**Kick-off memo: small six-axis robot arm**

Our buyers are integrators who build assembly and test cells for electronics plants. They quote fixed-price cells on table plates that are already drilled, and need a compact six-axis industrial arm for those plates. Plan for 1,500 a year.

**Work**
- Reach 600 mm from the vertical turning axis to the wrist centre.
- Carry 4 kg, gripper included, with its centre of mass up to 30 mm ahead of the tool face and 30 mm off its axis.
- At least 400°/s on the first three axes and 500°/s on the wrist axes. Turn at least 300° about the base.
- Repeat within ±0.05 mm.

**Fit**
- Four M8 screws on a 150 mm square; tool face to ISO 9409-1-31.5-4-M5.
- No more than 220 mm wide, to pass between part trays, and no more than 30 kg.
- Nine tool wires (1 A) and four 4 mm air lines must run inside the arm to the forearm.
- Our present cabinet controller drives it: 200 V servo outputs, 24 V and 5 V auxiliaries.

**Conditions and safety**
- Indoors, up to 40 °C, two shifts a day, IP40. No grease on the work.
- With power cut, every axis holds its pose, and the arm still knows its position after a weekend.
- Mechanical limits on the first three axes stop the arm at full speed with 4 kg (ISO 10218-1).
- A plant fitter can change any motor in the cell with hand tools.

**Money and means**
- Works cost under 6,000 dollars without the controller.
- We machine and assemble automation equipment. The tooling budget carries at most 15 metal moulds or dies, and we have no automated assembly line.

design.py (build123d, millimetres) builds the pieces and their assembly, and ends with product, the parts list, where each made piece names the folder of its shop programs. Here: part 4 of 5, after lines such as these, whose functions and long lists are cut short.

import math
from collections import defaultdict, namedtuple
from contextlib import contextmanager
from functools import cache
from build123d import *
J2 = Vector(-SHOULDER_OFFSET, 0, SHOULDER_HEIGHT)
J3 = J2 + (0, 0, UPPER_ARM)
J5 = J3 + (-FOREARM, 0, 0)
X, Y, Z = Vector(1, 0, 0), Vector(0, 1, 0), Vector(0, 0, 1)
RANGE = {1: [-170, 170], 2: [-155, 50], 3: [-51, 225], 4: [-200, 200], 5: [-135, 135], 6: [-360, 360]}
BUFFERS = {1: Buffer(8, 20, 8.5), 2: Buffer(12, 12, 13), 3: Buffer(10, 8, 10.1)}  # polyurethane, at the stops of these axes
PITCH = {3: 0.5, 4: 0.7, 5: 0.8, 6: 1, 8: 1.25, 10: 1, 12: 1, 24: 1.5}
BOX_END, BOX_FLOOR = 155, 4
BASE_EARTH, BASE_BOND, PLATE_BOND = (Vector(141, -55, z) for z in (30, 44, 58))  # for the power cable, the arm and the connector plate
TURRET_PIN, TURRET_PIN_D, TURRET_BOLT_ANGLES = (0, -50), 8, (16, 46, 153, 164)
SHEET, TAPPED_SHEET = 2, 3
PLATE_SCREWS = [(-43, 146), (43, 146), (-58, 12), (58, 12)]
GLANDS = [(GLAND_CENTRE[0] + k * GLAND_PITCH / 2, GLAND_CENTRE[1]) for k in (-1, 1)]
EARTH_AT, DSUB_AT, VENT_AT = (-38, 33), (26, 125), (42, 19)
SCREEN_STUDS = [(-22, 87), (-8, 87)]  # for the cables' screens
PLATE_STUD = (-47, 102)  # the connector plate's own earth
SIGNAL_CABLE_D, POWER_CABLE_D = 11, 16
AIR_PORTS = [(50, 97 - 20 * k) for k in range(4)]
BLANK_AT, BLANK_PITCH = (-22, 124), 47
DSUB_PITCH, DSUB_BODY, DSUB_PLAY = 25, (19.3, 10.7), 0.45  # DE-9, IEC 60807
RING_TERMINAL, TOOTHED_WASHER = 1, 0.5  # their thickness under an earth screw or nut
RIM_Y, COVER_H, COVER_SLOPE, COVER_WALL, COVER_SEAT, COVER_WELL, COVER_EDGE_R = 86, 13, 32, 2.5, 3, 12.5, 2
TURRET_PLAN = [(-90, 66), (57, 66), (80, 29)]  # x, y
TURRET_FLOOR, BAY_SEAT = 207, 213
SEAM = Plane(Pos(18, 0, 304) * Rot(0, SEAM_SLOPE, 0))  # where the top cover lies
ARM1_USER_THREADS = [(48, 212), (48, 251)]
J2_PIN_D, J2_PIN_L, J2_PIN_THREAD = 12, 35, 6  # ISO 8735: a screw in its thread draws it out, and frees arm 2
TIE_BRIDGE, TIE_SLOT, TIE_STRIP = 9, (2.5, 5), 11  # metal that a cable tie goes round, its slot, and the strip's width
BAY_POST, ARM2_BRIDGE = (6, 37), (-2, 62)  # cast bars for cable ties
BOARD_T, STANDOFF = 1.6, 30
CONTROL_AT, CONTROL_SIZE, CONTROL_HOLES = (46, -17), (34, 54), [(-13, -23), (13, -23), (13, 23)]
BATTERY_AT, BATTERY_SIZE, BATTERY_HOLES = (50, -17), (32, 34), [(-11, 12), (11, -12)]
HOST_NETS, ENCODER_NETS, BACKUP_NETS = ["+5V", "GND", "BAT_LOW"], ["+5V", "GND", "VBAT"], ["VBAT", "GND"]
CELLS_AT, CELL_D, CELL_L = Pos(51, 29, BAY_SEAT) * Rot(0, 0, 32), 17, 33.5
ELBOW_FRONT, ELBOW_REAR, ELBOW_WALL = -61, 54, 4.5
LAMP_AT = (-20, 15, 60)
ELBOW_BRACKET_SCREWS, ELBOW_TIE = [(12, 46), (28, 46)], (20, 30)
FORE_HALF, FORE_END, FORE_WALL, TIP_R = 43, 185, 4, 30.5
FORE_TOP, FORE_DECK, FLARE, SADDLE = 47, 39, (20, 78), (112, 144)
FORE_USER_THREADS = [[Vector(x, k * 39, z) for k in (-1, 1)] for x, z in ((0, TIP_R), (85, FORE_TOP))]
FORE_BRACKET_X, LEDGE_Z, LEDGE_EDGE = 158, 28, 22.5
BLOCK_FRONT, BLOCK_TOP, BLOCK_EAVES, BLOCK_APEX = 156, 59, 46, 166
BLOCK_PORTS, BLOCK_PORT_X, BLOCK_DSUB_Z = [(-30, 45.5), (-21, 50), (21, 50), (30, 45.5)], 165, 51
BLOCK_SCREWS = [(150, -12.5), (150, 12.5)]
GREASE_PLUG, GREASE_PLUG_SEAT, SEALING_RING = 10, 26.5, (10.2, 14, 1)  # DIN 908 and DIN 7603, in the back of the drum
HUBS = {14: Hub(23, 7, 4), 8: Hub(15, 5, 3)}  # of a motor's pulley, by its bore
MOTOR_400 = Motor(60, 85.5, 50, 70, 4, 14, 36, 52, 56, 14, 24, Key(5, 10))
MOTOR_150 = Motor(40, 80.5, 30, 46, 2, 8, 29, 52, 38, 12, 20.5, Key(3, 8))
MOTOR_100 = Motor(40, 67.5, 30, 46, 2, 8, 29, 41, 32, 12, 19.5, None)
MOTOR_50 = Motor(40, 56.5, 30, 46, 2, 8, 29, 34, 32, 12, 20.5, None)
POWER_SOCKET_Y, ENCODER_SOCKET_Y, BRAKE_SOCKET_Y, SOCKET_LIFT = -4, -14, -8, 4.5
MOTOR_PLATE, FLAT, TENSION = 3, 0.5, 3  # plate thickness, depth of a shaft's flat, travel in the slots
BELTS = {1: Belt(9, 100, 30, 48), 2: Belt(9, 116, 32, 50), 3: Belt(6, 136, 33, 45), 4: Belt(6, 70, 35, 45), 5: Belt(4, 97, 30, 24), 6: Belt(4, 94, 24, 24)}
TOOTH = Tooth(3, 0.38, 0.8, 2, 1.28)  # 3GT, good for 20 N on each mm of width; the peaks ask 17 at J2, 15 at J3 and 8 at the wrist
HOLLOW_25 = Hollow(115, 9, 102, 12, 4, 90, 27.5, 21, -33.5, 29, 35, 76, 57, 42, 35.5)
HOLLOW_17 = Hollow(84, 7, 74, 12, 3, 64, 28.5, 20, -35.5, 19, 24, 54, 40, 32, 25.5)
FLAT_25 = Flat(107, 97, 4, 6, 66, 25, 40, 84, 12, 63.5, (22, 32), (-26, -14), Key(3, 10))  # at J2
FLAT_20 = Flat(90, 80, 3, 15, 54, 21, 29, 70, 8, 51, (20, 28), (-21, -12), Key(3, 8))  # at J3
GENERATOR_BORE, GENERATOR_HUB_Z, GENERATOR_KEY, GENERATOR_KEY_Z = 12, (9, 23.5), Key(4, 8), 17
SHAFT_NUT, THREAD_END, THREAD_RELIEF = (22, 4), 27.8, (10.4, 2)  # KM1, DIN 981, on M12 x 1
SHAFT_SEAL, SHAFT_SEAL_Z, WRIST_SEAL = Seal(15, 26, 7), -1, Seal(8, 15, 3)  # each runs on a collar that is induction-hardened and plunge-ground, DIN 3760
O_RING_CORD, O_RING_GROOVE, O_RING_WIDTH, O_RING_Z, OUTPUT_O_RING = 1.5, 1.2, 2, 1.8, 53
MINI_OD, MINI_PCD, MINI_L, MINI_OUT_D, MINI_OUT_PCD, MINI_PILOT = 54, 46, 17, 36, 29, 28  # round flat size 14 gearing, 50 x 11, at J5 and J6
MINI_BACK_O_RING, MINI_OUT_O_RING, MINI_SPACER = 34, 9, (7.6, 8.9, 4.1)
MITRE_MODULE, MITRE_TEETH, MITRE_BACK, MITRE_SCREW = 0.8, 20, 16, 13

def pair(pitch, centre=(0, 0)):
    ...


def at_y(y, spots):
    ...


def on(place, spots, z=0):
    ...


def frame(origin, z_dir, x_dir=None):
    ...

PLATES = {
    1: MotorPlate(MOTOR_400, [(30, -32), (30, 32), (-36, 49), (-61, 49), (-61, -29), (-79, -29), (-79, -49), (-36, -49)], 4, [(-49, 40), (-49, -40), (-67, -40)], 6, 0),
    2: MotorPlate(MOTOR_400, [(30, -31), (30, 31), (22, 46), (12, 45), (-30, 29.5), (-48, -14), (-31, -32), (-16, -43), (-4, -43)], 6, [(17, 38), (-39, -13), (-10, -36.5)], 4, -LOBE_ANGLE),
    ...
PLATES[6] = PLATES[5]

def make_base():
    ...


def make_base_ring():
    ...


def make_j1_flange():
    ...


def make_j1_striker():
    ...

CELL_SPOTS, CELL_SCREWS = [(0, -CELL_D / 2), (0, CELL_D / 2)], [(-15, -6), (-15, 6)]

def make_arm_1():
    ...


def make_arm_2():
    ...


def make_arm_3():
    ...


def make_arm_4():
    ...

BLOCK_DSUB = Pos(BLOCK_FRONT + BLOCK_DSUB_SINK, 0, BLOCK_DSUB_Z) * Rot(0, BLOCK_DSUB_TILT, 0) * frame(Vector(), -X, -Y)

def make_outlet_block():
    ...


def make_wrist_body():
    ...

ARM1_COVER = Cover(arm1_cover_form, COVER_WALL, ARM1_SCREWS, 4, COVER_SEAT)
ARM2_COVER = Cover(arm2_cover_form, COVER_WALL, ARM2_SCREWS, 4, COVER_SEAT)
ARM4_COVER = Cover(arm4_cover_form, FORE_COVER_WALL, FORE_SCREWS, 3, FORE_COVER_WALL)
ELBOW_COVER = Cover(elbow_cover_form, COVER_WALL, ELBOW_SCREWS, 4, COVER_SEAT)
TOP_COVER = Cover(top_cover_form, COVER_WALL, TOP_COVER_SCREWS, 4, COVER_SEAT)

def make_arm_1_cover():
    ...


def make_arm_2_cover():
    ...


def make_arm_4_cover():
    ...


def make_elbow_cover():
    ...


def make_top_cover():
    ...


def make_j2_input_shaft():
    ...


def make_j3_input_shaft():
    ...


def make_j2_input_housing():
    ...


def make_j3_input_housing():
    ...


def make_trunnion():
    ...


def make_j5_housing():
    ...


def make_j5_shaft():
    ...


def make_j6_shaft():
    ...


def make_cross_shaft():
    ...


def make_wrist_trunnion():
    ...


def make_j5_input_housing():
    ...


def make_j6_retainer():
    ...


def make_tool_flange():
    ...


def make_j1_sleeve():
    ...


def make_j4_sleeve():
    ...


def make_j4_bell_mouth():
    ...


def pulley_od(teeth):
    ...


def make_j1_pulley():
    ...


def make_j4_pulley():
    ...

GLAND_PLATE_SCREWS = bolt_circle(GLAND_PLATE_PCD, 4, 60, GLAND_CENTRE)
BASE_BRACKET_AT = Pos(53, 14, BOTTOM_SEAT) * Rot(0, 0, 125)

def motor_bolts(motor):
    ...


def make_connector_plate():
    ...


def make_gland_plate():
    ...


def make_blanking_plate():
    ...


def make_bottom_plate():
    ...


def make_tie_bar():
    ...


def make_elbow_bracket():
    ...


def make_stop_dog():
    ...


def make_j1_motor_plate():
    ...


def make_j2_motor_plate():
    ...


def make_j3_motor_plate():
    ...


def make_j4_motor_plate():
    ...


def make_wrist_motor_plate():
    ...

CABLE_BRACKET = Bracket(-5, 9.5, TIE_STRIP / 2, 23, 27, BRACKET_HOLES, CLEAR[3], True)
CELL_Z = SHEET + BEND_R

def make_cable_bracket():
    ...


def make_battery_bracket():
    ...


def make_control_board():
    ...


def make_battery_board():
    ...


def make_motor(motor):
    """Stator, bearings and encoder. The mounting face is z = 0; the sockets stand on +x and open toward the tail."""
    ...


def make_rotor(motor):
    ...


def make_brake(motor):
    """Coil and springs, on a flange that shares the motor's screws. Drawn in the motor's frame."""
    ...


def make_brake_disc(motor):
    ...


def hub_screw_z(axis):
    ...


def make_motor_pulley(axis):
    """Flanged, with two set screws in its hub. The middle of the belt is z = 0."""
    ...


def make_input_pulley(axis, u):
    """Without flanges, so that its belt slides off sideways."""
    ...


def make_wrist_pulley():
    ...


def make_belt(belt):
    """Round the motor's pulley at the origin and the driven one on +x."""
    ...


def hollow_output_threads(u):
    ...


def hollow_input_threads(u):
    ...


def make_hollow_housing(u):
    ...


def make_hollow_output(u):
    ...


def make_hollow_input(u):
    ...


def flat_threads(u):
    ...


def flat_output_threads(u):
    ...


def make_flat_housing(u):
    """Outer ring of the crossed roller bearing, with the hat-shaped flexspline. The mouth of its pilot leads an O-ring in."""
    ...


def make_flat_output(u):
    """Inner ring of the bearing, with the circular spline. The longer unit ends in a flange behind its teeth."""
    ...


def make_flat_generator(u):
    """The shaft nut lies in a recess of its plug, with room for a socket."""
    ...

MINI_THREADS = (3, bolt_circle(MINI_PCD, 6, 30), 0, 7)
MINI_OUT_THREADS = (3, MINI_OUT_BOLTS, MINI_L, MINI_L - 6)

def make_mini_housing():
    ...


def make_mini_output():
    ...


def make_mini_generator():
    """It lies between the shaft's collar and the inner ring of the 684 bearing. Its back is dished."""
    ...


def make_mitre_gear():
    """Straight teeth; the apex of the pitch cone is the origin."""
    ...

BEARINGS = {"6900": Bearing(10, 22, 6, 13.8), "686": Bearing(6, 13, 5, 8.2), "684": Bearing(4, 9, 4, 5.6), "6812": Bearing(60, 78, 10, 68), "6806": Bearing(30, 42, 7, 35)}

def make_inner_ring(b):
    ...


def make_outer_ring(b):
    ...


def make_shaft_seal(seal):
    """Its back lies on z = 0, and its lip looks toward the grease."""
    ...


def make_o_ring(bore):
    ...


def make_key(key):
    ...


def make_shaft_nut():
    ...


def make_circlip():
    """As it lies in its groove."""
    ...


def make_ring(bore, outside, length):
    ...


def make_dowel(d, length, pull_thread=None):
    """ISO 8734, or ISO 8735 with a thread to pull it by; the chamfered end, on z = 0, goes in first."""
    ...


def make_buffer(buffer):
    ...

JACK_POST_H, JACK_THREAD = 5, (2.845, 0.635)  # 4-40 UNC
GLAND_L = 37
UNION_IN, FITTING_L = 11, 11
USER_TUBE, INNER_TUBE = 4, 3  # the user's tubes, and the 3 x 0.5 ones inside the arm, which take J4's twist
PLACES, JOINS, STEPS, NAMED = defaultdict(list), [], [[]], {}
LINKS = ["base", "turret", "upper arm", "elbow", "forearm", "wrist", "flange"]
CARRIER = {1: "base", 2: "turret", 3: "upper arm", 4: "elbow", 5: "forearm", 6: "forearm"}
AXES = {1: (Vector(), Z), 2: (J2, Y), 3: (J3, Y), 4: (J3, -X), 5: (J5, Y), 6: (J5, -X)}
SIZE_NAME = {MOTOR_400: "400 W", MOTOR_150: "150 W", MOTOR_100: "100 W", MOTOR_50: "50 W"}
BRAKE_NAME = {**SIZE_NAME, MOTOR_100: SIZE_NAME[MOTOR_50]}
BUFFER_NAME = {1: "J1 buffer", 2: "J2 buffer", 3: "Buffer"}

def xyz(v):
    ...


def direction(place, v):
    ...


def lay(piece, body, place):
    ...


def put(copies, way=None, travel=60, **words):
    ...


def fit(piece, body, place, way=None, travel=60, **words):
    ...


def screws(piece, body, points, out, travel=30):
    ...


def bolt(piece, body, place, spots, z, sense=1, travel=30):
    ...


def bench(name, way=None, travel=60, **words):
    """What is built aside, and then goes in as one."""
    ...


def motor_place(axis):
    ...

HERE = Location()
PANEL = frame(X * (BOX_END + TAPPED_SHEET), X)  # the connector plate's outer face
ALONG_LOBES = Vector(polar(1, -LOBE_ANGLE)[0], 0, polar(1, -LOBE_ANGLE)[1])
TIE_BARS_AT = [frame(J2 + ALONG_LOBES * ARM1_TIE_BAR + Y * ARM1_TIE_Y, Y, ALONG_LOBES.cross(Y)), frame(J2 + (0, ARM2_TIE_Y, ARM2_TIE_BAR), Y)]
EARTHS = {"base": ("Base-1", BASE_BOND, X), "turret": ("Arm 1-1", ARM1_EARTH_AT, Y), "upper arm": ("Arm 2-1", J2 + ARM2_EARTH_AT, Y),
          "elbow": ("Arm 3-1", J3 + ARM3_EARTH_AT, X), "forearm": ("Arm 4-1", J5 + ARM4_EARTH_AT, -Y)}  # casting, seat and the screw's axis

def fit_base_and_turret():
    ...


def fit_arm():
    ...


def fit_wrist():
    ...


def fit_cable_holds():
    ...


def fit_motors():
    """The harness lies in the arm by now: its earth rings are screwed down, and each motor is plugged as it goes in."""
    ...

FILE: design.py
def fit_electrics():
    front, seat = frame(J5 + X * BLOCK_FRONT, -X, -Y), Pos(J5) * BLOCK_DSUB
    with bench("outlet block", Z, 40):
        fit("Outlet block", "forearm", Pos(J5))
        NAMED["inner fittings"] = bolt("Inner air fitting", "forearm", Pos(J5), [(BLOCK_PORT_X, y) for y, z in BLOCK_PORTS], FORE_DECK, -1)
        bolt("Air fitting", "forearm", front, BLOCK_PORTS, 0)
        fit("User socket", "forearm", seat, direction(seat, Z))
    bolt("Button screw M3x6", "forearm", Pos(J5), BLOCK_SCREWS, FORE_DECK + 2.5)
    bolt("Jack post", "forearm", seat, pair(DSUB_PITCH), 1)
    JOINS.append([*put([lay("Lamp body", "elbow", Pos(J3 + LAMP_AT)), lay("Lamp lens", "elbow", Pos(J3 + LAMP_AT))], Z), "glue"])  # the lamp is bought with its lens on
    bracket = fit("Battery bracket", "turret", CELLS_AT, Z, 100)
    bolt("Cap screw M4x8", "turret", CELLS_AT, CELL_SCREWS, SHEET)
    cells = [fit("Cell", "turret", CELLS_AT * Pos(*spot, CELL_Z), Z, 100) for spot in CELL_SPOTS]
    tie = fit("Cell tie", "turret", CELLS_AT * Pos(0, 0, CELL_Z + CELL_L / 2), in_place="tied")
    JOINS.extend([tie, held, "tie"] for held in (*cells, bracket))
    fit("Battery board", "turret", Pos(*BATTERY_AT, BAY_SEAT), path=[[0, 0, 5], [-4, 0, 0], [0, 0, 100]])
    bolt("Cap screw M3x8", "turret", Pos(*BATTERY_AT), BATTERY_HOLES, BAY_SEAT + BOARD_T)
    bolt("Standoff", "turret", Pos(*CONTROL_AT), CONTROL_HOLES, BAY_SEAT)
    fit("Control board", "turret", Pos(*CONTROL_AT, BAY_SEAT + STANDOFF), Z, 80)
    bolt("Pan screw M3x8", "turret", Pos(*CONTROL_AT), CONTROL_HOLES, BAY_SEAT + STANDOFF + BOARD_T)
    # The earth leads are screwed down and the plug pairs joined while the connector plate hangs before its opening
    screws("Earth screw", "base", [seat + X * RING_TERMINAL for seat in (BASE_EARTH, PLATE_BOND)], X)
    with bench("connector plate", X, 60):
        panel = fit("Connector plate", "base", PANEL * Pos(0, 0, -TAPPED_SHEET))
        with bench("gland plate", X, 60):
            plate = fit("Gland plate", "base", PANEL)
            JOINS.extend([fit("Earth stud", "base", PANEL * Pos(*at, SHEET) * Rot(180, 0, 0), X), plate, "press"] for at in (EARTH_AT, *SCREEN_STUDS))
        JOINS.append([fit("Earth stud", "base", PANEL * Pos(*PLATE_STUD) * Rot(180, 0, 0), X), panel, "press"])
        bolt("Button screw M3x5", "base", PANEL, GLAND_PLATE_SCREWS, SHEET)
        for piece, at in zip(("Signal gland", "Power gland"), GLANDS):
            bolt(piece, "base", PANEL, [at], SHEET)
        bolt("Gland nut", "base", PANEL, GLANDS, 0, -1)
        NAMED["unions"] = bolt("Air union", "base", PANEL, AIR_PORTS + [VENT_AT], 0)
        bolt("Union nut", "base", PANEL, AIR_PORTS + [VENT_AT], -TAPPED_SHEET, -1)
        fit("User socket", "base", PANEL * Pos(*DSUB_AT), X)
        bolt("Jack post", "base", PANEL, pair(DSUB_PITCH, DSUB_AT), 1)
        fit("Blanking plate", "base", PANEL * Pos(*BLANK_AT), X)
        bolt("Pan screw M3x5", "base", PANEL, pair(BLANK_PITCH, BLANK_AT), SHEET)
        bolt("Earth nut", "base", PANEL, [EARTH_AT, *SCREEN_STUDS], -RING_TERMINAL, -1)
        bolt("Earth nut", "base", PANEL, [PLATE_STUD], -TAPPED_SHEET - RING_TERMINAL, -1)
    bolt("Button screw M4x8", "base", PANEL, PLATE_SCREWS, 0)


def fit_cover(piece, link, cover, place, screw):
    fit(piece, link, place, direction(place, Z))
    bolt(screw, link, place, cover.screws, cover.seat)


def fit_covers():
    for k in (-1, 1):
        fit_cover("Arm 1 cover", "turret", ARM1_COVER, frame(J2 + Y * k * RIM_Y, Y * k, ALONG_LOBES), "Pan screw M4x8")
        fit_cover("Arm 2 cover", "upper arm", ARM2_COVER, frame(J2 + Y * k * RIM_Y, Y * k, X * -k), "Pan screw M4x8")
        fit_cover("Arm 4 cover", "forearm", ARM4_COVER, frame(J5 + Y * k * FORE_HALF, Y * k), "Pan screw M3x8")
    fit_cover("Elbow cover", "elbow", ELBOW_COVER, frame(J3 + X * ELBOW_REAR, X), "Pan screw M4x8")
    fit_cover("Top cover", "turret", TOP_COVER, SEAM.location, "Pan screw M4x8")
    for k, spots in zip((-1, 1), FORE_USER_THREADS):  # set screws with a weak thread locker close the threads for user brackets
        JOINS.extend([screw, "Arm 1-1", "glue"] for screw in screws("Set screw M4x4", "turret", at_y(k * (TURRET_PLAN[1][1] - 0.5), ARM1_USER_THREADS), Y * k))
        JOINS.extend([screw, "Arm 4-1", "glue"] for screw in screws("Set screw M3x3", "forearm", [J5 + p - Z * 0.5 for p in spots], Z))


def copies(piece, shape):
    return [place * shape for place in PLACES[piece]]


# ---------------------------------------------------------------- the parts list

PAINT = "#b3b1a8 paint"


def made_pieces():
    kinds = [
        ("aluminium A356", PAINT, ["Base", "Arm 1", "Arm 2", "Arm 3", "Arm 4", "Outlet block", "Wrist body"]),
        ("ABS", PAINT, ["Arm 1 cover", "Arm 2 cover", "Arm 4 cover", "Elbow cover", "Top cover"]),
        ("steel C45", PAINT, ["Base ring", "J1 flange"]),
        ("aluminium 6061-T6", PAINT, ["J5 housing"]),
        ("aluminium 6061-T6", "aluminium", ["J2 input housing", "J3 input housing", "J5 input housing", "Wrist trunnion", "J1 pulley", "J4 pulley", "J4 sleeve", "J4 bell mouth", "J6 retainer",
                                            "J4 motor plate", "Wrist motor plate"]),
        ("alloy steel 42CrMo4", "blackened steel", ["J1 striker", "Stop dog"]),
        ("steel C45", "blackened steel", ["J2 input shaft", "J3 input shaft", "Trunnion", "J5 shaft", "J6 shaft", "Cross shaft"]),
        ("stainless steel 303", "stainless steel", ["Tool flange"]),
        ("acetal (POM)", "white plastic", ["J1 sleeve"]),
        ("steel DC01", PAINT, ["Connector plate", "Gland plate", "Blanking plate"]),
        ("steel DC01", "zinc steel", ["Bottom plate", "J1 motor plate", "J2 motor plate", "J3 motor plate", "Tie bar", "Elbow bracket", "Cable bracket", "Battery bracket"]),
        ("FR4", "green plastic", ["Control board", "Battery board"]),
    ]
    return {name: {"folder": name.lower().replace(" ", "_"), "material": material, "finish": finish} for material, finish, names in kinds for name in names}


def tapped(d, spots, z0, z1):
    return [{"male": False, "d": d, "pitch": PITCH[d], "from": xyz((u, v, z0)), "to": xyz((u, v, z1))} for u, v in spots]


def thread(male, d, pitch, start, end):
    return [{"male": male, "d": d, "pitch": pitch, "from": xyz(start), "to": xyz(end)}]


def unit(name, material, finish, grams, threads=None, **words):
    return {"bought": name, "material": material, "finish": finish, "grams": grams, **({"threads": threads} if threads else {}), **words}

def bought_pieces():
    pieces = {}
    for motor, torque, grams in ((MOTOR_400, 1.27, 1100), (MOTOR_150, 0.48, 500), (MOTOR_100, 0.32, 400), (MOTOR_50, 0.16, 300)):
        size = SIZE_NAME[motor]
        name = f"AC servo motor {size}, 200 V, {torque} N m, 6000 rpm, {motor.frame} frame, with 17-bit multi-turn absolute encoder"
        pieces[f"Motor {size}"] = unit(name, "steel", "black paint", 0.8 * grams, tapped(4, motor_bolts(motor), 0, -7))
        pieces[f"Rotor {size}"] = unit(name, "steel", "bright steel", 0.2 * grams)
    for motor, torque, grams in ((MOTOR_400, 1.3, 270), (MOTOR_150, 0.48, 100), (MOTOR_50, 0.14, 70)):
        name = f"spring-applied brake {torque} N m, 24 V, bore {motor.shaft}"
        pieces[f"Brake {BRAKE_NAME[motor]}"] = unit(name, "steel", "zinc steel", 0.9 * grams)
        pieces[f"Brake disc {BRAKE_NAME[motor]}"] = unit(name, "steel", "blackened steel", 0.1 * grams)
    for axis, u, name, grams in ((1, HOLLOW_25, "J1 strain wave reducer unit, size 25, through bore 29, ratio 50, 39 N m", (1428, 420, 200)), (4, HOLLOW_17, "J4 strain wave reducer unit, size 17, through bore 19, ratio 50, 16 N m, gap seals at the input", (680, 200, 100))):
        pieces[f"J{axis} reducer housing"] = unit(name, "alloy steel", "grey steel", grams[0])
        pieces[f"J{axis} reducer output"] = unit(name, "bearing steel", "bright steel", grams[1], tapped(*hollow_output_threads(u)))
        pieces[f"J{axis} reducer input"] = unit(name, "alloy steel", "bright steel", grams[2], tapped(*hollow_input_threads(u)))
    # The flat units have their maker's standard gearing and ratings in rings made to the robot maker's drawing, and the thin brakes are made to order too
    for axis, u, size, torque, grams in ((2, FLAT_25, 25, 51, (640, 670, 190)), (3, FLAT_20, 20, 33, (440, 290, 100))):
        name = f"strain wave reducer, high-torque flat unit {size} with sealed crossed roller bearing, 50 to 1, {torque} N m"
        pieces[f"J{axis} reducer housing"] = unit(name, "alloy steel", "grey steel", grams[0], tapped(*flat_threads(u)))
        pieces[f"J{axis} reducer output"] = unit(name, "bearing steel", "bright steel", grams[1], tapped(*flat_output_threads(u)))
        pieces[f"J{axis} wave generator"] = unit(name, "bearing steel", "bright steel", grams[2])
    for axis in (5, 6):
        name = f"strain wave reducer, flat unit 14 with sealed crossed roller bearing, {-RATINGS[axis].reducer} to 1, {RATINGS[axis].rated} N m"
        pieces[f"J{axis} reducer housing"] = unit(name, "alloy steel", "grey steel", 140, tapped(*MINI_THREADS))
        pieces[f"J{axis} reducer output"] = unit(name, "bearing steel", "bright steel", 60, tapped(*MINI_OUT_THREADS))
        pieces[f"J{axis} wave generator"] = unit(name, "bearing steel", "bright steel", 30)

    def pulley(teeth, belt, bore, words, threads=None):
        grams = round((pulley_od(teeth) ** 2 - bore ** 2) * (belt.width + 3) / 480)
        return unit(f"timing pulley 3GT, {teeth} teeth, {belt.width} mm belt, bore {bore}, {words}", "aluminium 6061", "aluminium", grams, threads)

    for axis, belt in BELTS.items():
        motor, z = PLATES[axis].motor, Z * hub_screw_z(axis)
        hub = HUBS[motor.shaft]
        pieces[f"J{axis} belt"] = unit(f"timing belt 3GT, {belt.width} wide, endless, {belt.teeth * TOOTH.pitch} long, {belt.teeth} teeth", "rubber", "black rubber", round(belt.teeth * belt.width / 155, 1), flexible=True)
        pieces[f"J{axis} motor pulley"] = pulley(belt.driver, belt, motor.shaft, "flanged, with hub" + " and keyway" * bool(motor.key),
                                                 [t for way in (X, Y) for t in thread(False, hub.screw, PITCH[hub.screw], z + way * motor.shaft / 2, z + way * hub.d / 2)])
    pieces.update({f"J{axis} input pulley": pulley(BELTS[axis].driven, BELTS[axis], 10, "with keyway") for axis in (2, 3)})
    pieces["Wrist pulley"] = pulley(BELTS[5].driven, BELTS[5], 6, "with a flat in the bore")
    pieces["Mitre gear"] = unit("mitre gear, module 0.8, 20 teeth, bore 6, hardened", "steel C45", "blackened steel", 7, thread(False, 3, PITCH[3], (3, 0, MITRE_SCREW), (6, 0, MITRE_SCREW)))
    for ring in ("outer", "inner"):
        pieces[f"Bearing 6900 {ring}"] = {"bought": "BEARING 6900"}
        pieces[f"Bearing 686 {ring}"] = unit("ball bearing 686 2RS, 6 x 13 x 5, 1.08 kN", "bearing steel", "bright steel", 1.3)
        pieces[f"Bearing 684 {ring}"] = unit("ball bearing 684 2RS, 4 x 9 x 4, 0.64 kN", "bearing steel", "bright steel", 0.5)
        pieces[f"Bearing 6812 {ring}"] = unit("ball bearing 6812 2RS C3, 60 x 78 x 10, 11.4 kN", "bearing steel", "bright steel", 52)
        pieces[f"Bearing 6806 {ring}"] = unit("ball bearing 6806 2RS C3, 30 x 42 x 7, 2.9 kN", "bearing steel", "bright steel", 13)
    for d, length in ((TURRET_PIN_D, 14), (3, 8)):
        pieces[f"Dowel {d}x{length}"] = unit(f"hardened dowel pin {d} m6 x {length}, steel, ISO 8734", "hardened steel, 60 HRC", "ground steel", round(d ** 2 * length / 162, 2))
    pieces.update({f"O ring {bore}": {"bought": f"ORING {bore}x{O_RING_CORD}"} for bore in (OUTPUT_O_RING, FLAT_20.pilot - 3, FLAT_25.pilot - 3, MINI_PILOT - 3, MINI_BACK_O_RING, MINI_OUT_O_RING)})
    for axis, (d, length, _) in BUFFERS.items():
        pieces[BUFFER_NAME[axis]] = unit(f"polyurethane bumper {d} x {length}, 70 Shore D", "polyurethane rubber", "black rubber", round(d ** 2 * length / 1060, 1))
    for size, length in (GENERATOR_KEY, MOTOR_400.key, FLAT_25.key, FLAT_20.key):
        pieces[f"Key {size}x{length}"] = unit(f"parallel key DIN 6885 B {size} x {size} x {length}", "steel C45", "bright steel", round(size ** 2 * length / 127, 1))
    for bore, outside, length in ((10, 13.5, 4), (10, 13.5, 2), (6, 8, 5), (6, 8, 3)):
        pieces[f"Spacer {bore}x{length}"] = unit(f"bearing spacer ring {bore} x {outside} x {length}", "steel", "bright steel", round((outside ** 2 - bore ** 2) * length / 162, 1))
    gland, union, lamp = "nylon cable gland M25 x 1.5 with dome nut, for cable 9 to 17 mm", "reducing push-in bulkhead union M12 x 1, 4 to 3 mm tube, shut without a tube, 10 bar", "panel indicator lamp 8 mm, LED, 24 V DC, orange, with socket"
    pieces.update({
        "Shaft seal": unit("rotary shaft seal 15 x 26 x 7, type A, fkm", "rubber FKM", "black rubber", 5.5),
        "Wrist seal": unit("rotary shaft seal 8 x 15 x 3, single lip without spring, nbr", "rubber NBR", "black rubber", 1.1),
        "Shaft nut": unit("slotted lock nut KM1, M12 x 1, DIN 981", "steel", "bright steel", 7, tapped(GENERATOR_BORE, [(0, 0)], 0, SHAFT_NUT[1])),
        "Bore circlip": unit("bore circlip DIN 472 22 x 1, groove 23 x 1.1", "spring steel", "blackened steel", 1, flexible=True),
        "Outer ring spacer": unit("bearing spacer ring {} x {} x {}".format(*MINI_SPACER), "steel", "bright steel", 0.5),
        "Pull dowel": unit(f"hardened dowel pin {J2_PIN_D} m6 x {J2_PIN_L} with pulling thread M{J2_PIN_THREAD}, steel, ISO 8735", "hardened steel, 60 HRC", "ground steel", 28),
        "Grease plug": unit("screw plug DIN908 M10x1, steel, hexagon socket 5", "steel", "blackened steel", 7.3, thread(True, GREASE_PLUG, PITCH[GREASE_PLUG], Z * 0, Z * -8)),
        "Sealing ring": unit("flat sealing ring DIN 7603 10 x 14 x 1, aluminium, for M10", "aluminium", "aluminium", 0.2),
        "End washer M3": unit("large washer ISO7093 M3, 9 x 0.8", "steel", "zinc steel", 0.35),
        "End washer M4": unit("shaft end washer M4, 14 x 1.5", "steel", "zinc steel", 1.6),
        "Heat pad": unit("self-adhesive thermal gap pad 40 x 36 x 4, 3 W/m K", "silicone rubber", "grey rubber", 16),
        "Elbow heat pad": unit("self-adhesive thermal gap pad 40 x 30 x 3.5, 3 W/m K", "silicone rubber", "grey rubber", 12),
        "Screw plug": unit("screw plug M24 x 1.5 with collar", "aluminium", PAINT, 15, thread(True, 24, 1.5, Z * 0, Z * -8)),
        "Blind grommet": unit("blind grommet for a 48 mm hole, 5 mm wall", "rubber", "grey rubber", 7),
        **{piece: unit(gland, "PA6", "black plastic", 19, thread(True, 25, 1.5, Z * 0, Z * -9)) for piece in ("Signal gland", "Power gland")},
        "Gland nut": unit(gland, "PA6", "black plastic", 3, thread(False, 25, 1.5, Z * 0, Z * 6)),
        "Air union": unit(union, "brass", "nickel", 18, thread(True, 12, 1, Z * 0, Z * -8)),
        "Union nut": unit(union, "brass", "nickel", 2, thread(False, 12, 1, Z * 0, Z * 4)),
        **{name: unit(f"push-in pneumatic fitting M5, {tube} mm tube, miniature with hexagon socket, 10 bar", "brass", "nickel", 3, thread(True, 5, PITCH[5], Z * 0, Z * -3.5))
           for name, tube in (("Air fitting", USER_TUBE), ("Inner air fitting", INNER_TUBE))},
        "User socket": unit("D-sub socket, 9 pins, solder cups", "steel", "blackened steel", 6),
        "Jack post": unit("D-sub jack post, hexagon standoff 5 high, tapped 4-40 UNC, stud M3 x 5", "brass", "nickel", 0.9,
                          thread(True, 3, PITCH[3], Z * 0, Z * -5) + thread(False, *JACK_THREAD, Z * JACK_POST_H, Z * 1)),
        "Lamp body": unit(lamp, "brass", "nickel", 6, thread(True, 8, PITCH[8], Z * 0, Z * -10)),
        "Lamp lens": unit(lamp, "PC", "#c8601e plastic", 0.6),
        "Cell": unit("lithium cell ER17330, 3.6 V, not rechargeable, with leads", "steel", "#5a3c8c plastic", 13),
        "Cell tie": unit("cable tie 3.6 x 140", "PA6", "white plastic", 0.7, flexible=True),
        "Standoff": unit("brass hexagon standoff M3 x 30, stud 6, tapped 8 deep", "brass", "brass", 6, thread(True, 3, PITCH[3], Z * 0, Z * -6) + tapped(3, [(0, 0)], STANDOFF, STANDOFF - 8)),
        "Earth stud": {"bought": "STUD M4x10"},
        "Earth screw": unit("pan head screw M4 x 8 with captive toothed washer, DIN 6900-4", "steel", "zinc steel", 1.6, thread(True, 4, PITCH[4], Z * 0, Z * (TOOTHED_WASHER - 8))),
        "Earth nut": unit("hexagon nut M4 with captive toothed washer", "steel", "zinc steel", 0.8, tapped(4, [(0, 0)], 0, TOOTHED_WASHER + 3.2)),
    })
    for kind, standard in (("Cap screw", "ISO4762"), ("Button screw", "ISO7380"), ("Pan screw", "ISO7045"), ("Set screw", "ISO4026"), ("Washer", "ISO7089")):
        pieces.update({name: {"bought": name.replace(kind, standard), "finish": "blackened steel" if kind in ("Cap screw", "Set screw") else "zinc steel"} for name in PLACES if name.startswith(kind)})
    return pieces


# ---------------------------------------------------------------- motion

# Except at J4, which is rated lower, rated and peak torque are the lesser of the reducer's rating and motor torque x ratio x 0.7 (0.65 through the mitre gears); a motor's peak is three times its rating.
# At J2 and J3 the flexspline is held, so that the link turns with the input, at 51 to 1. No motor passes 6000 rpm.
# The controller also bars poses in which links would meet: J2 beyond -135 with the forearm turned in, and J3 beyond -47 with J4 between its quarter turns
# The J4 reducer has no lip seals on its fast input, and drags about 0.1 N m there. J4's 7 N m, which its brake holds, take 0.3 of the 0.41 N m that motor and belt give.
Rating = namedtuple("Rating", "speed reducer rated peak")
RATINGS = {1: Rating(450, -50, 39, 98), 2: Rating(450, 51, 51, 127), 3: Rating(514, 51, 23, 70), 4: Rating(555, -50, 7, 21), 5: Rating(555, -80, 5.4, 18), 6: Rating(720, -50, 3.7, 12)}

SHOW = [{"move": {f"J{n}": angle for n, angle in enumerate(pose, 1)}, "seconds": seconds} for pose, seconds in (
    ((55, -35, -5, 0, -50, 90), 1.2), ((55, -60, -5, 0, -25, 90), 0.6), ((20, 15, 10, 110, 60, -90), 1.2),
    ((-20, 15, 10, -110, 60, 180), 1), ((-60, -35, -5, 0, -50, -200), 1.2), ((-60, -60, -5, 0, -25, -200), 0.6), ((0, 0, 0, 0, 0, 0), 1.2))]


def hinge(name, parent, body, at, axis, **words):
    return {"name": name, "type": "hinge", "on": parent, "moves": body, "at": xyz(at), "axis": xyz(axis), **words}


def joints():
    out = [hinge(f"J{n}", LINKS[n - 1], LINKS[n], *AXES[n], range=RANGE[n]) for n in AXES]
    for n in AXES:
        out.append(hinge(f"J{n} input", LINKS[n - 1], f"J{n} input", *AXES[n]))
        out.append(hinge(f"J{n} motor", CARRIER[n], f"J{n} motor", motor_place(n).position, AXES[min(n, 5)][1]))
    # The cross shaft's bearings sit in the forearm, on J5; its turn is counted from the wrist, and the controller adds J5's angle to the J6 motor's
    return out + [hinge("J6 cross shaft", "wrist", "J6 cross shaft", *AXES[5])]


def couples():
    out = [{"follows": f"J{n} input", "drive": f"J{n}", "ratio": RATINGS[n].reducer, "between": NAMED[n, "reducer"], "unit": True} for n in AXES]
    out.append({"follows": "J6 cross shaft", "drive": "J6 input", "ratio": -1, "between": ["Mitre gear-2", "Mitre gear-1"]})
    return out + [{"follows": f"J{n} motor", "drive": "J6 cross shaft" if n == 6 else f"J{n} input", "between": [NAMED[n, "driver"], NAMED[n, "driven"]], "belt": NAMED[n, "belt"]} for n in AXES]


# ---------------------------------------------------------------- wiring

# The controller stands in a cabinet of its own; its two cables are drawn from the glands of the connector plate inward
# It has the mains fuse, a current limit in each amplifier, and a 1 A fuse on the 5 V and on each 24 V output.
# Earth: a 1.5 mm2 core each to the base and the gland plate, and a core to each motor. An AWG18 bond runs from the base to each arm casting in turn,
# 0.05 ohm in all; its ring terminals are of the 2.5 mm2 size, which takes both wires. Each ring lies on bare, masked metal under a toothed washer.
# A 1.5 mm2 lead bonds the connector plate to the base. The two cables' screens are bonded to studs of their own on the gland plate.
# From its jacket to its plugs the power cable's cores lie in insulating sleeves.
# Motor power: six servo amplifiers in the controller, 200 V, three phases and an earth to each motor: 2.6 A at J1 and J2, 1.4 A at J3, 0.9 A at J4, 0.6 A at J5 and J6, and three times that at the peak.
# 24 V, 1.8 A, from the controller: one switched output and one pair for each brake, and a pair for the lamp, which is lit while the motors are on.
# 5 V, 0.5 A, from the controller: the control board, which shares it out to the six encoders and reports a low battery.
# Each encoder has a screened RS-485 pair of its own to its amplifier. The screen has a pin in each plug, and is earthed in the motor and the controller.
# 3.6 V, 0.2 mA, from the two cells, through the battery board and the control board: the encoders' turn counters. Diodes bar charging, and 100 ohms limit a short.
# The cells have JST PH plugs and the lead between the boards has JST XH, so that no cell can be plugged in past its diode.
# The stop button acts in the controller, on two channels: it cuts the amplifiers and the brakes' 24 V, and the springs close the brakes.
# Nine user wires (30 V, 1 A) and four air tubes (6 bar) run from the connector plate to the outlet block.
# The arm's wires, pairs and triples are fine-stranded and lie loose side by side through the joints, so that each takes the twist on its own.
# Each joint has 1.5 mm or more of free, braided harness for a degree of twist, as the air tubes need; for J4 it makes half a coil in the elbow, and enters the sleeve along its axis.
MOTOR_WIRES = {MOTOR_400: ("AWG20", 2.6, 0.35), MOTOR_150: ("AWG24", 1.4, 0.3), MOTOR_100: ("AWG26", 0.9, 0.25), MOTOR_50: ("AWG26", 0.6, 0.25)}  # size, amps a phase, amps of the brake
USER_COLOURS = ["brown", "red", "orange", "yellow", "green", "blue", "violet", "grey", "white"]
TWISTED_D = {2: 1.5, 3: 1.7}  # the pairs of the brakes and the lamp, and the triples of the encoders' supply and the user wires
ENCODER_PAIR = [("A", "blue"), ("B", "white"), ("SCREEN", "grey")]


def end(copy, by, place, at, out, row=Y, **words):
    return {"on": copy, "by": by, "at": xyz((place * Pos(at)).position), "out": xyz(direction(place, out)), "row": xyz(direction(place, row)), **words}


def earth_ring(copy, seat, axis, out):
    return end(copy, "ring M4", HERE, seat, Vector(out).normalized(), axis)


def tie(copy, place, at, along):
    return {"tie": copy, "at": xyz((place * Pos(at)).position), "along": xyz(direction(place, Vector(along).normalized()))}


def led(origin, *points):
    return [xyz(origin + p) for p in points]


# Plug pairs part the arm's harness from the connector plate and the outlet block, so that these come off, and new J1 and J4 belts pass over its ends.
PlugPair = namedtuple("PlugPair", "lead by link at row")
PLUG_PAIRS = {"motors": PlugPair("Power cable", "Micro-Fit 2x12", "base", Vector(104, 38, 46), Z), "brakes": PlugPair("Power cable", "Micro-Fit 2x7", "base", Vector(104, 38, 78), Z),
              "signal": PlugPair("Signal cable", "DF11 2x11", "base", Vector(104, 49, 78), Z), "user in": PlugPair("User inlet", "DF11 2x5", "base", Vector(104, 40, 97), Z),
              "user out": PlugPair("User outlet", "DF11 2x5", "forearm", J5 + (152, 0, 24), Y)}


def plug_half(name, of_arm=False, **words):
    p = PLUG_PAIRS[name]
    return {"by": p.by, "body": p.link, "at": xyz(p.at), "out": xyz(-X if of_arm else X), "row": xyz(p.row), "mates": f"{p.lead if of_arm else 'Arm'}.{name}", **words}


def harness_ends():
    ends = {"host": {"board": "Control board-1", "ref": "J1"}, "encoders": {"board": "Control board-1", "ref": "J3"},
            "lamp": end("Lamp body-1", "JST GH 2", Pos(J3 + LAMP_AT), (0, 0, -10), -Z), **{name: plug_half(name, of_arm=True) for name in PLUG_PAIRS}}
    for n in AXES:
        motor, place = PLATES[n].motor, motor_place(n)
        x = motor.frame / 2 + SOCKET_LIFT
        ends[f"motor {n}"] = end(NAMED[n, "motor"][0], "Micro-Fit 2x2", place, (x, POWER_SOCKET_Y, -motor.socket), -Z, keyed=f"label X{n}1")
        ends[f"encoder {n}"] = end(NAMED[n, "motor"][0], "JST GH 6", place, (x, ENCODER_SOCKET_Y, -motor.socket), -Z, keyed=f"label X{n}2")
        ends[f"brake {n}"] = end(NAMED[n, "brake"][0], "JST PH 2", place, (x, BRAKE_SOCKET_Y, MOTOR_PLATE + 1), -Z, keyed=f"label X{n}3")
    for (link, earth), out in zip(EARTHS.items(), (Y, ALONG_LOBES, -Z, -Z, -X)):
        ends[f"{link} bond"] = earth_ring(*earth, out)
    for k, (port, (y, _)) in enumerate(zip(AIR_PORTS, BLOCK_PORTS)):
        ends[f"air in {k + 1}"] = end(NAMED["unions"][k], "fitting", PANEL, (*port, -UNION_IN), -Z)
        ends[f"air out {k + 1}"] = end(NAMED["inner fittings"][k], "fitting", Pos(J5), (BLOCK_PORT_X, y, FORE_DECK - FITTING_L), -Z)
    return ends


def harness_holds():
    return {"inlet": {"at": [68, 49, 31], "along": [-1, 0, 0]},
            "base": tie("Cable bracket-2", BASE_BRACKET_AT, (CABLE_BRACKET.back + 8, 0, CABLE_BRACKET.height - TIE_BRIDGE / 2), Y),
            "bay": tie("Arm 1-1", Pos(*BAY_POST, 0), (12, 0, 220), (-1, 6, 5)),
            "shoulder": tie("Tie bar-1", TIE_BARS_AT[0], (0, 0, SHEET + 9), Y),
            "bridge": tie("Arm 2-1", Pos(J2), (0, ARM2_BRIDGE[0] + 11, ARM2_BRIDGE[1]), (3, 0, 4)),
            "cheek": tie("Tie bar-2", TIE_BARS_AT[1], (0, 0, SHEET + 7.5), Y),
            "elbow": tie("Elbow bracket-1", Pos(J3), (ELBOW_REAR - 6, *ELBOW_TIE), -Y),
            "forearm": tie("Cable bracket-1", Pos(J5), (FORE_BRACKET_X, 0, 0), -X)}


def harness_runs():
    return [
        ["motors", 38, "inlet"],
        ["brakes", 68, [86, 40, 66], [80, 44, 42], "inlet"],
        ["signal", 68, [83, 47, 68], [78, 47, 42], "inlet"],
        ["user in", 90, [84, 41, 90], [77, 43, 46], "inlet"],
        ["motor 1", 145, [127, 4, 30], [128, 26, 21], [112, 39, 20], [84, 43, 24], "inlet"],
        ["encoder 1", 160, [129, -10, 28], [133, 20, 18], [114, 43, 17], [84, 45, 22], "inlet"],
        ["brake 1", 185, [127, 0, 90], [127, 18, 62], [127, 28, 26], [112, 37, 22], [84, 41, 25], "inlet"],
        ["base bond", 165, [138, -30, 40], [134, -8, 24], [134, 22, 16], [114, 46, 15], [84, 47, 21], "inlet"],
        {"via": ["inlet", 37, "base"], "cover": "ties"},
        *[[f"air in {k + 1}", 172 - 5 * k, [120, 52, z + 6], [88, 53, z + 12 + 6 * k], [58, 50, 58 - 3 * k], "base"] for k, (y, z) in enumerate(AIR_PORTS)],
        {"via": ["base", 335, [0, 18, 36], [-8, 0, 70], [0, 0, 115], [0, 0, 185], [7, 14, 208], "bay"], "cover": "braid"},
        ["bay", 110, [24, 50, 238], [24, 38, 252], [23, 15, 247], "motor 2"],
        ["bay", 115, [28, 50, 236], [29, 40, 247], [25, 18, 237], "encoder 2"],
        ["bay", 170, [22, 51, 242], [23, 35, 258], [22, -15, 256], [22, -42, 244], "brake 2"],
        ["bay", 120, [25, 52, 245], [34, 38, 270], [43, 14, 271], "host"],
        ["bay", 135, [22, 49, 244], [28, 34, 270], [33, 2, 278], "encoders"],
        {"via": ["bay", 112, [10, 55, 235], [-8, 74, 248], [-30, 83, 263], "shoulder"], "cover": "ties"},
        ["shoulder", 90, [-30, 88, 258], [-26, 80, 238], "turret bond"],
        {"via": ["shoulder", 262, *led(J2, (20, 82, -17), (0, 58, -6), (-6, 24, -4), (-14, 10, 28)), "bridge"], "cover": "braid"},
        ["bridge", 85, *led(J2, (6, 22, 84), (0, 22, 96), (-4, 4, 82)), "motor 3"],
        ["bridge", 95, *led(J2, (4, 26, 82), (-12, 26, 84), (-14, 4, 80)), "encoder 3"],
        ["bridge", 140, *led(J2, (16, 6, 80), (28, -20, 74), (0, -46, 77)), "brake 3"],
        {"via": ["bridge", 112, *led(J2, (12, 26, 82), (6, 56, 84), (0, 80, 90)), "cheek"], "cover": "ties"},
        ["cheek", 75, *led(J2, (-10, 89, 96), (-28, 88, 100), (-31, 84, 124)), "upper arm bond"],
        {"via": ["cheek", 264, *led(J3, (0, 88, -90), (-2, 88, -35), (-2, 78, 0), (8, 58, 10), (26, 48, 22), (42, 38, 29)), "elbow"], "cover": "braid"},
        ["elbow", 60, *led(J3, (52, 0, 26), (60, -8, 14), (60, -16, 18)), "elbow bond"],
        ["elbow", 105, *led(J3, (52, 0, 26), (66, 4, 8), (70, -4, -16)), "motor 4"],
        ["elbow", 110, *led(J3, (52, 0, 26), (68, 0, 8), (70, -12, -16)), "encoder 4"],
        ["elbow", 110, *led(J3, (42, -4, 26), (34, -20, 4), (18, -9, -19)), "brake 4"],
        ["elbow", 110, *led(J3, (40, 2, 36), (15, 4, 38), (-8, 12, 34), (-19, 15, 37)), "lamp"],
        {"via": ["elbow", 310, *led(J3, (47, -8, 32), (52, -33, 22), (68, -38, 0), (74, -14, -8), (52, 2, -2), (20, 0, 0), (-70, 0, 0)), "forearm"], "cover": "braid"},
        *[["forearm", 70, *led(J5, (145, 8 * k, 3 * k), (143, 26 * k, 13 * k), (134, 33 * k, 16 * k)), f"motor {n}"] for n, k in ((5, 1), (6, -1))],
        *[["forearm", 100, *led(J5, (146, 9 * k, 0), (147, 26 * k, 3 * k), (136, 34 * k, 6 * k)), f"encoder {n}"] for n, k in ((5, 1), (6, -1))],
        *[["forearm", 85, *led(J5, (140, 4 * k, 8 * k), (132, 0, 22 * k), (129, -10 * k, 14 * k)), f"brake {n}"] for n, k in ((5, 1), (6, -1))],
        ["forearm", 55, *led(J5, (141, 0, 7), (138, 0, 19)), "user out"],
        ["forearm", 60, *led(J5, (141, -4, -8), (135, -12, -22)), "forearm bond"],
        *[["forearm", 110, *led(J5, (141, 0.45 * y, -4), (146, y + math.copysign(6, y), -14), (162, y + math.copysign(6, y), -6), (BLOCK_PORT_X, y, 14)), f"air out {k}"] for k, (y, _) in enumerate(BLOCK_PORTS, 1)],
    ]


def plug_wires():
    """For each plug pair in the base, pin by pin: the net, its end in the arm, the wire and its current."""
    motors, brakes = [], [["LAMP+", "lamp.1", "AWG28 PTFE flex orange", 0.02], ["LAMP-", "lamp.2", "AWG28 PTFE flex grey", 0.02]]
    for n in AXES:
        size, amps, brake_amps = MOTOR_WIRES[PLATES[n].motor]
        motors += [[f"{phase}{n}", f"motor {n}.{k}", f"{size} PTFE flex 600 V {colour}", amps] for k, (phase, colour) in enumerate(zip("UVW", ("red", "white", "black")), 1)]
        motors.append([f"PE{n}", f"motor {n}.4", size + " PTFE flex green-yellow"])
        brakes += [[f"BRAKE{n}+", f"brake {n}.1", "AWG28 PTFE flex yellow", brake_amps], [f"BRAKE{n}-", f"brake {n}.2", "AWG28 PTFE flex blue", brake_amps]]
    return {"motors": motors, "brakes": brakes,
            "signal": [["+5V", "host.1", "AWG24 PTFE flex red", 0.5], ["GND", "host.2", "AWG24 PTFE flex black", 0.5], ["BAT_LOW", "host.3", "AWG28 PTFE flex violet", 0.01]],
            "user in": [[f"USER{k}", f"user out.{k}", "AWG28 PTFE flex " + colour, 1] for k, colour in enumerate(USER_COLOURS, 1)]}


def encoder_cores(n):
    """Net, pin of the signal plug, pin of the encoder, colour and current."""
    first = len(HOST_NETS) + len(ENCODER_PAIR) * (n - 1)
    return [[f"ENC{n}_{name}", str(first + k), str(len(ENCODER_NETS) + k), colour, 0.05] for k, (name, colour) in enumerate(ENCODER_PAIR, 1)]


def twisted(wires, count):
    """AWG28 wires, laid up in pairs or triples."""
    return [{"kind": f"{count}x0.08 twisted PTFE wires, torsion-rated robot cable", "d": TWISTED_D[count], "from": group[0][1].split(".")[0], "to": group[0][2].split(".")[0],
             "cores": [[net, first.split(".")[1], second.split(".")[1], wire.split()[-1], amps] for net, first, second, wire, amps in group]}
            for group in (wires[k:k + count] for k in range(0, len(wires), count))]


def arm_harness():
    plugs = {plug: [[net, f"{plug}.{k}", *rest] for k, (net, *rest) in enumerate(pins, 1)] for plug, pins in plug_wires().items()}
    wires = plugs["motors"] + plugs["signal"]
    wires += [["PE", f"{link} bond.1", f"{following} bond.1", "AWG18 PTFE flex green-yellow"] for link, following in zip(EARTHS, list(EARTHS)[1:])]
    cables = [{"kind": f"PU hose {INNER_TUBE} mm", "d": INNER_TUBE, "from": f"air in {k}", "to": f"air out {k}"} for k in range(1, 5)]
    cables += twisted(plugs["brakes"], 2) + twisted(plugs["user in"], 3)
    for n in AXES:
        first = len(ENCODER_NETS) * (n - 1)
        cables += twisted([[net, f"encoders.{first + k}", f"encoder {n}.{k}", colour, 0.07] for k, (net, colour) in enumerate(zip(ENCODER_NETS, ("red", "black", "brown")), 1)], 3)
        cables.append({"kind": "2x0.08 screened twisted pair, torsion-rated robot cable", "d": 2, "from": "signal", "to": f"encoder {n}", "cores": encoder_cores(n)})
    return {"name": "Arm", "after": "@bottom plate", "ends": harness_ends(), "holds": harness_holds(), "runs": harness_runs(), "wires": wires, "cables": cables}


def controller_cable(name, gland_at, kind, d, ends, runs, cores):
    """Its jacket ends inside the gland. cores: net, pin, wire and current."""
    (y, z), face = gland_at, BOX_END + TAPPED_SHEET
    return {"name": f"{name} cable", "after": "@connector plate",
            "ends": {"controller": {"by": "open", "at": [face + SHEET + GLAND_L - 1, y, z], "out": [-1, 0, 0]}, "jacket": {"by": "strip", "at": [face, y, z], "along": [-1, 0, 0]}, **ends},
            "holds": {"gland": {"by": f"{name} gland-1", "at": [face + 26, y, z], "along": [-1, 0, 0]}},
            "runs": [["controller", 12, "gland", 26, "jacket"], *runs],
            "wires": [[net, f"jacket.{k}", *rest] for k, (net, *rest) in enumerate(cores, 1)],
            "cables": [{"kind": kind, "d": d, "from": "controller", "to": "jacket", "cores": [[net, str(k), str(k), wire, *amps] for k, (net, _, wire, *amps) in enumerate(cores, 1)]}]}


def controller_cables():
    cores = {plug: [[net, f"{plug}.{k}", f"{mm2} mm2 {wire.split()[-1]}", *amps] for k, (net, _, wire, *amps) in enumerate(plug_wires()[plug], 1)] for plug, mm2 in (("motors", 0.5), ("brakes", 0.5), ("signal", 0.25))}
    pairs = [[net, f"signal.{pin}", "0.25 mm2 " + colour, amps] for n in AXES for net, pin, _, colour, amps in encoder_cores(n)]
    earth_stud, signal_stud, power_stud = on(PANEL, (EARTH_AT, *SCREEN_STUDS))
    earths = {"base earth": earth_ring("Base-1", BASE_EARTH, X, Y), "plate earth": earth_ring("Earth stud-1", earth_stud, -X, Y)}
    screen = [["SCREEN", "screen.1", "1.5 mm2 grey"]]  # the braid, twisted into a sleeved tail
    return [controller_cable("Power", GLANDS[1], "40x0.5 screened cable", POWER_CABLE_D,
                             {**{plug: plug_half(plug, fitted_in_place=True) for plug in ("motors", "brakes")}, **earths, "screen": earth_ring("Earth stud-3", power_stud, -X, (0, 3, -2))},
                             [{"via": ["jacket", 120, [140, 4, 50], [140, 18, 34], [132, 38, 42], "motors"], "cover": "sleeve"},
                              {"via": ["jacket", 125, [140, 6, 66], [140, 18, 94], [130, 36, 82], "brakes"], "cover": "sleeve"},
                              ["jacket", 130, [144, -2, 50], [140, -4, 22], [143, -28, 24], "base earth"], ["jacket", 60, [146, 0, 48], [148, -12, 33], "plate earth"],
                              ["jacket", 44, [146, 8, 62], [149, 10, 73], "screen"]],
                             [["PE", f"{earth}.1", "1.5 mm2 green-yellow"] for earth in earths] + cores["motors"] + cores["brakes"] + screen),
            controller_cable("Signal", GLANDS[0], "8x2x0.25 screened cable, each pair screened", SIGNAL_CABLE_D,
                             {"signal": plug_half("signal", fitted_in_place=True), "screen": earth_ring("Earth stud-2", signal_stud, -X, (0, -3, -2))},
                             [{"via": ["jacket", 185, [143, -32, 66], [140, -14, 104], [138, 30, 104], [130, 48, 80], "signal"], "cover": "twisted"}, ["jacket", 44, [146, -38, 62], [149, -40, 73], "screen"]],
                             cores["signal"] + pairs + screen)]


def plate_bond():
    ends = {"base": earth_ring("Base-1", PLATE_BOND, X, Z), "plate": earth_ring("Earth stud-4", on(PANEL, [PLATE_STUD], -TAPPED_SHEET)[0], -X, Z)}
    return {"name": "Plate bond", "after": "@connector plate", "ends": ends, "runs": [["base", 125, [132, -53, 90], [122, -50, 115], [136, -47, 132], "plate"]],
            "wires": [["PE", "base.1", "plate.1", "1.5 mm2 green-yellow"]]}


def user_lead(plug, plugged_after, socket, run):
    return {"name": PLUG_PAIRS[plug].lead, "after": socket["on"], "ends": {"socket": socket, plug: plug_half(plug, after=plugged_after)}, "runs": [{"via": ["socket", *run, plug], "cover": "sleeve"}],
            "wires": [[net, f"socket.{k}", f"{plug}.{k}", *rest] for k, (net, _, *rest) in enumerate(plug_wires()["user in"], 1)]}


def battery_lead(name, net, start, finish, run):
    return {"name": name, "after": "Battery board-1", "ends": {"source": start, "board": finish}, "runs": [["source", *run, "board"]],
            "wires": [[net, "source.1", "board.1", "AWG26 red", 0.01], ["GND", "source.2", "board.2", "AWG26 black", 0.01]]}


def harnesses():
    cells = [end(f"Cell-{k}", "lead", CELLS_AT, (*spot, CELL_Z + CELL_L), Z) for k, spot in enumerate(CELL_SPOTS, 1)]
    plugs = [{"board": "Battery board-1", "ref": f"J{k}", "keyed": f"label CN{k}"} for k in (1, 2, 3)]
    return [arm_harness(), *controller_cables(), plate_bond(),
            user_lead("user in", "@connector plate", end("User socket-2", "solder", PANEL, (*DSUB_AT, -4), -Z, X, pitch=1.4), [110, [141, 18, 128], [134, 10, 114], [128, 36, 99]]),
            user_lead("user out", "@outlet block", end("User socket-1", "solder", Pos(J5) * BLOCK_DSUB, (0, 0, -4), -Z, -X, pitch=1.4), [40, *led(J5, (167, 0, 46), (165, 0, 30))]),
            battery_lead("Cell 1", "CELL1", cells[0], plugs[0], [70, [61, 18, 261], [68, 12, 252], [68, 2, 236], [62, -4, 234]]),
            battery_lead("Cell 2", "CELL2", cells[1], plugs[1], [75, [44, 30, 262], [42, 18, 254], [44, 12, 237], [48, 0, 234]]),
            battery_lead("Backup", "VBAT", plugs[2], {"board": "Control board-1", "ref": "J2", "keyed": "label CN4"}, [90, [46, -34, 233], [46, -49, 238], [46, -51, 254], [46, -44, 262]])]


if __name__ == "__main__":
    fit_base_and_turret()
    fit_arm()
    fit_wrist()
    fit_cable_holds()
    fit_motors()
    fit_electrics()
    fit_covers()
    assembly = Compound(children=[
        *copies("Base", make_base()),  # Base
        *copies("Base ring", make_base_ring()),  # Base ring
        *copies("J1 flange", make_j1_flange()),  # J1 flange
        *copies("J1 striker", make_j1_striker()),  # J1 striker
        *copies("Stop dog", make_stop_dog()),  # Stop dog
        *copies("Arm 1", make_arm_1()),  # Arm 1
        *copies("Arm 2", make_arm_2()),  # Arm 2
        *copies("Arm 3", make_arm_3()),  # Arm 3
        *copies("Arm 4", make_arm_4()),  # Arm 4
        *copies("Outlet block", make_outlet_block()),  # Outlet block
        *copies("Wrist body", make_wrist_body()),  # Wrist body
        *copies("J5 housing", make_j5_housing()),  # J5 housing
        *copies("Tool flange", make_tool_flange()),  # Tool flange
        *copies("Arm 1 cover", make_arm_1_cover()),  # Arm 1 cover
        *copies("Arm 2 cover", make_arm_2_cover()),  # Arm 2 cover
        *copies("Arm 4 cover", make_arm_4_cover()),  # Arm 4 cover
        *copies("Elbow cover", make_elbow_cover()),  # Elbow cover

        *copies("Top cover", make_top_cover()),  # Top cover
        *copies("J2 input shaft", make_j2_input_shaft()),  # J2 input shaft
        *copies("J3 input shaft", make_j3_input_shaft()),  # J3 input shaft
        *copies("J2 input housing", make_j2_input_housing()),  # J2 input housing
        *copies("J3 input housing", make_j3_input_housing()),  # J3 input housing
        *copies("Trunnion", make_trunnion()),  # Trunnion
        *copies("J5 shaft", make_j5_shaft()),  # J5 shaft
        *copies("J6 shaft", make_j6_shaft()),  # J6 shaft
        *copies("Cross shaft", make_cross_shaft()),  # Cross shaft
        *copies("Wrist trunnion", make_wrist_trunnion()),  # Wrist trunnion
        *copies("J5 input housing", make_j5_input_housing()),  # J5 input housing
        *copies("J6 retainer", make_j6_retainer()),  # J6 retainer
        *copies("J1 sleeve", make_j1_sleeve()),  # J1 sleeve
        *copies("J4 sleeve", make_j4_sleeve()),  # J4 sleeve
        *copies("J4 bell mouth", make_j4_bell_mouth()),  # J4 bell mouth
        *copies("J1 pulley", make_j1_pulley()),  # J1 pulley
        *copies("J4 pulley", make_j4_pulley()),  # J4 pulley
        *copies("Connector plate", make_connector_plate()),  # Connector plate
        *copies("Gland plate", make_gland_plate()),  # Gland plate
        *copies("Blanking plate", make_blanking_plate()),  # Blanking plate
        *copies("Bottom plate", make_bottom_plate()),  # Bottom plate
        *copies("J1 motor plate", make_j1_motor_plate()),  # J1 motor plate
        *copies("J2 motor plate", make_j2_motor_plate()),  # J2 motor plate
        *copies("J3 motor plate", make_j3_motor_plate()),  # J3 motor plate
        *copies("J4 motor plate", make_j4_motor_plate()),  # J4 motor plate
        *copies("Wrist motor plate", make_wrist_motor_plate()),  # Wrist motor plate
        *copies("Tie bar", make_tie_bar()),  # Tie bar
        *copies("Elbow bracket", make_elbow_bracket()),  # Elbow bracket
        *copies("Cable bracket", make_cable_bracket()),  # Cable bracket
        *copies("Battery bracket", make_battery_bracket()),  # Battery bracket
        *copies("Control board", make_control_board()),  # Control board
        *copies("Battery board", make_battery_board()),  # Battery board
        *copies("Motor 400 W", make_motor(MOTOR_400)),  # Motor 400 W
        *copies("Rotor 400 W", make_rotor(MOTOR_400)),  # Rotor 400 W
        *copies("Brake 400 W", make_brake(MOTOR_400)),  # Brake 400 W
        *copies("Brake disc 400 W", make_brake_disc(MOTOR_400)),  # Brake disc 400 W
        *copies("Motor 150 W", make_motor(MOTOR_150)),  # Motor 150 W
        *copies("Rotor 150 W", make_rotor(MOTOR_150)),  # Rotor 150 W
        *copies("Brake 150 W", make_brake(MOTOR_150)),  # Brake 150 W
        *copies("Brake disc 150 W", make_brake_disc(MOTOR_150)),  # Brake disc 150 W
        *copies("Motor 100 W", make_motor(MOTOR_100)),  # Motor 100 W
        *copies("Rotor 100 W", make_rotor(MOTOR_100)),  # Rotor 100 W
        *copies("Motor 50 W", make_motor(MOTOR_50)),  # Motor 50 W
        *copies("Rotor 50 W", make_rotor(MOTOR_50)),  # Rotor 50 W
        *copies("Brake 50 W", make_brake(MOTOR_50)),  # Brake 50 W
        *copies("Brake disc 50 W", make_brake_disc(MOTOR_50)),  # Brake disc 50 W
        *copies("J1 reducer housing", make_hollow_housing(HOLLOW_25)),  # J1 reducer housing
        *copies("J1 reducer output", make_hollow_output(HOLLOW_25)),  # J1 reducer output
        *copies("J1 reducer input", make_hollow_input(HOLLOW_25)),  # J1 reducer input
        *copies("J4 reducer housing", make_hollow_housing(HOLLOW_17)),  # J4 reducer housing
        *copies("J4 reducer output", make_hollow_output(HOLLOW_17)),  # J4 reducer output
        *copies("J4 reducer input", make_hollow_input(HOLLOW_17)),  # J4 reducer input
        *copies("J2 reducer housing", make_flat_housing(FLAT_25)),  # J2 reducer housing
        *copies("J2 reducer output", make_flat_output(FLAT_25)),  # J2 reducer output
        *copies("J2 wave generator", make_flat_generator(FLAT_25)),  # J2 wave generator
        *copies("J3 reducer housing", make_flat_housing(FLAT_20)),  # J3 reducer housing
        *copies("J3 reducer output", make_flat_output(FLAT_20)),  # J3 reducer output
        *copies("J3 wave generator", make_flat_generator(FLAT_20)),  # J3 wave generator
        *copies("J5 reducer housing", make_mini_housing()),  # J5 reducer housing
        *copies("J5 reducer output", make_mini_output()),  # J5 reducer output
        *copies("J5 wave generator", make_mini_generator()),  # J5 wave generator
        *copies("J6 reducer housing", make_mini_housing()),  # J6 reducer housing
        *copies("J6 reducer output", make_mini_output()),  # J6 reducer output
        *copies("J6 wave generator", make_mini_generator()),  # J6 wave generator
        *copies("J1 belt", make_belt(BELTS[1])),  # J1 belt
        *copies("J2 belt", make_belt(BELTS[2])),  # J2 belt
        *copies("J3 belt", make_belt(BELTS[3])),  # J3 belt
        *copies("J4 belt", make_belt(BELTS[4])),  # J4 belt
        *copies("J5 belt", make_belt(BELTS[5])),  # J5 belt
        *copies("J6 belt", make_belt(BELTS[6])),  # J6 belt
        *copies("J1 motor pulley", make_motor_pulley(1)),  # J1 motor pulley
        *copies("J2 motor pulley", make_motor_pulley(2)),  # J2 motor pulley
        *copies("J3 motor pulley", make_motor_pulley(3)),  # J3 motor pulley
        *copies("J4 motor pulley", make_motor_pulley(4)),  # J4 motor pulley
        *copies("J5 motor pulley", make_motor_pulley(5)),  # J5 motor pulley
        *copies("J6 motor pulley", make_motor_pulley(6)),  # J6 motor pulley
        *copies("J2 input pulley", make_input_pulley(2, FLAT_25)),  # J2 input pulley
        *copies("J3 input pulley", make_input_pulley(3, FLAT_20)),  # J3 input pulley
        *copies("Wrist pulley", make_wrist_pulley()),  # Wrist pulley
        *copies("Mitre gear", make_mitre_gear()),  # Mitre gear
        *copies("Bearing 6900 outer", make_outer_ring(BEARINGS["6900"])),  # Bearing 6900 outer
        *copies("Bearing 6900 inner", make_inner_ring(BEARINGS["6900"])),  # Bearing 6900 inner
        *copies("Bearing 686 outer", make_outer_ring(BEARINGS["686"])),  # Bearing 686 outer
        *copies("Bearing 686 inner", make_inner_ring(BEARINGS["686"])),  # Bearing 686 inner
        *copies("Bearing 684 outer", make_outer_ring(BEARINGS["684"])),  # Bearing 684 outer
        *copies("Bearing 684 inner", make_inner_ring(BEARINGS["684"])),  # Bearing 684 inner
        *copies("Bearing 6812 outer", make_outer_ring(BEARINGS["6812"])),  # Bearing 6812 outer
        *copies("Bearing 6812 inner", make_inner_ring(BEARINGS["6812"])),  # Bearing 6812 inner
        *copies("Bearing 6806 outer", make_outer_ring(BEARINGS["6806"])),  # Bearing 6806 outer
        *copies("Bearing 6806 inner", make_inner_ring(BEARINGS["6806"])),  # Bearing 6806 inner
        *copies("Shaft seal", make_shaft_seal(SHAFT_SEAL)),  # Shaft seal
        *copies("Wrist seal", make_shaft_seal(WRIST_SEAL)),  # Wrist seal
        *copies("O ring 9", make_o_ring(MINI_OUT_O_RING)),  # O ring 9
        *copies("O ring 25", make_o_ring(MINI_PILOT - 3)),  # O ring 25
        *copies("O ring 34", make_o_ring(MINI_BACK_O_RING)),  # O ring 34
        *copies("O ring 53", make_o_ring(OUTPUT_O_RING)),  # O ring 53
        *copies("O ring 51", make_o_ring(FLAT_20.pilot - 3)),  # O ring 51
        *copies("O ring 63", make_o_ring(FLAT_25.pilot - 3)),  # O ring 63
        *copies("Key 5x10", make_key(MOTOR_400.key)),  # Key 5x10
        *copies("Key 4x8", make_key(GENERATOR_KEY)),  # Key 4x8
        *copies("Key 3x10", make_key(FLAT_25.key)),  # Key 3x10
        *copies("Key 3x8", make_key(FLAT_20.key)),  # Key 3x8
        *copies("Spacer 10x4", make_ring(10.1, 13.5, 4)),  # Spacer 10x4
        *copies("Spacer 10x2", make_ring(10.1, 13.5, 2)),  # Spacer 10x2
        *copies("Spacer 6x5", make_ring(6.1, 8, 5)),  # Spacer 6x5
        *copies("Spacer 6x3", make_ring(6.1, 8, 3)),  # Spacer 6x3
        *copies("Outer ring spacer", make_ring(*MINI_SPACER)),  # Outer ring spacer
        *copies("Shaft nut", make_shaft_nut()),  # Shaft nut
        *copies("Bore circlip", make_circlip()),  # Bore circlip
        *copies("J1 buffer", make_buffer(BUFFERS[1])),  # J1 buffer
        *copies("J2 buffer", make_buffer(BUFFERS[2])),  # J2 buffer
        *copies("Buffer", make_buffer(BUFFERS[3])),  # Buffer
        *copies("Pull dowel", make_dowel(J2_PIN_D, J2_PIN_L, J2_PIN_THREAD)),  # Pull dowel
        *copies("Dowel 8x14", make_dowel(TURRET_PIN_D, 14)),  # Dowel 8x14
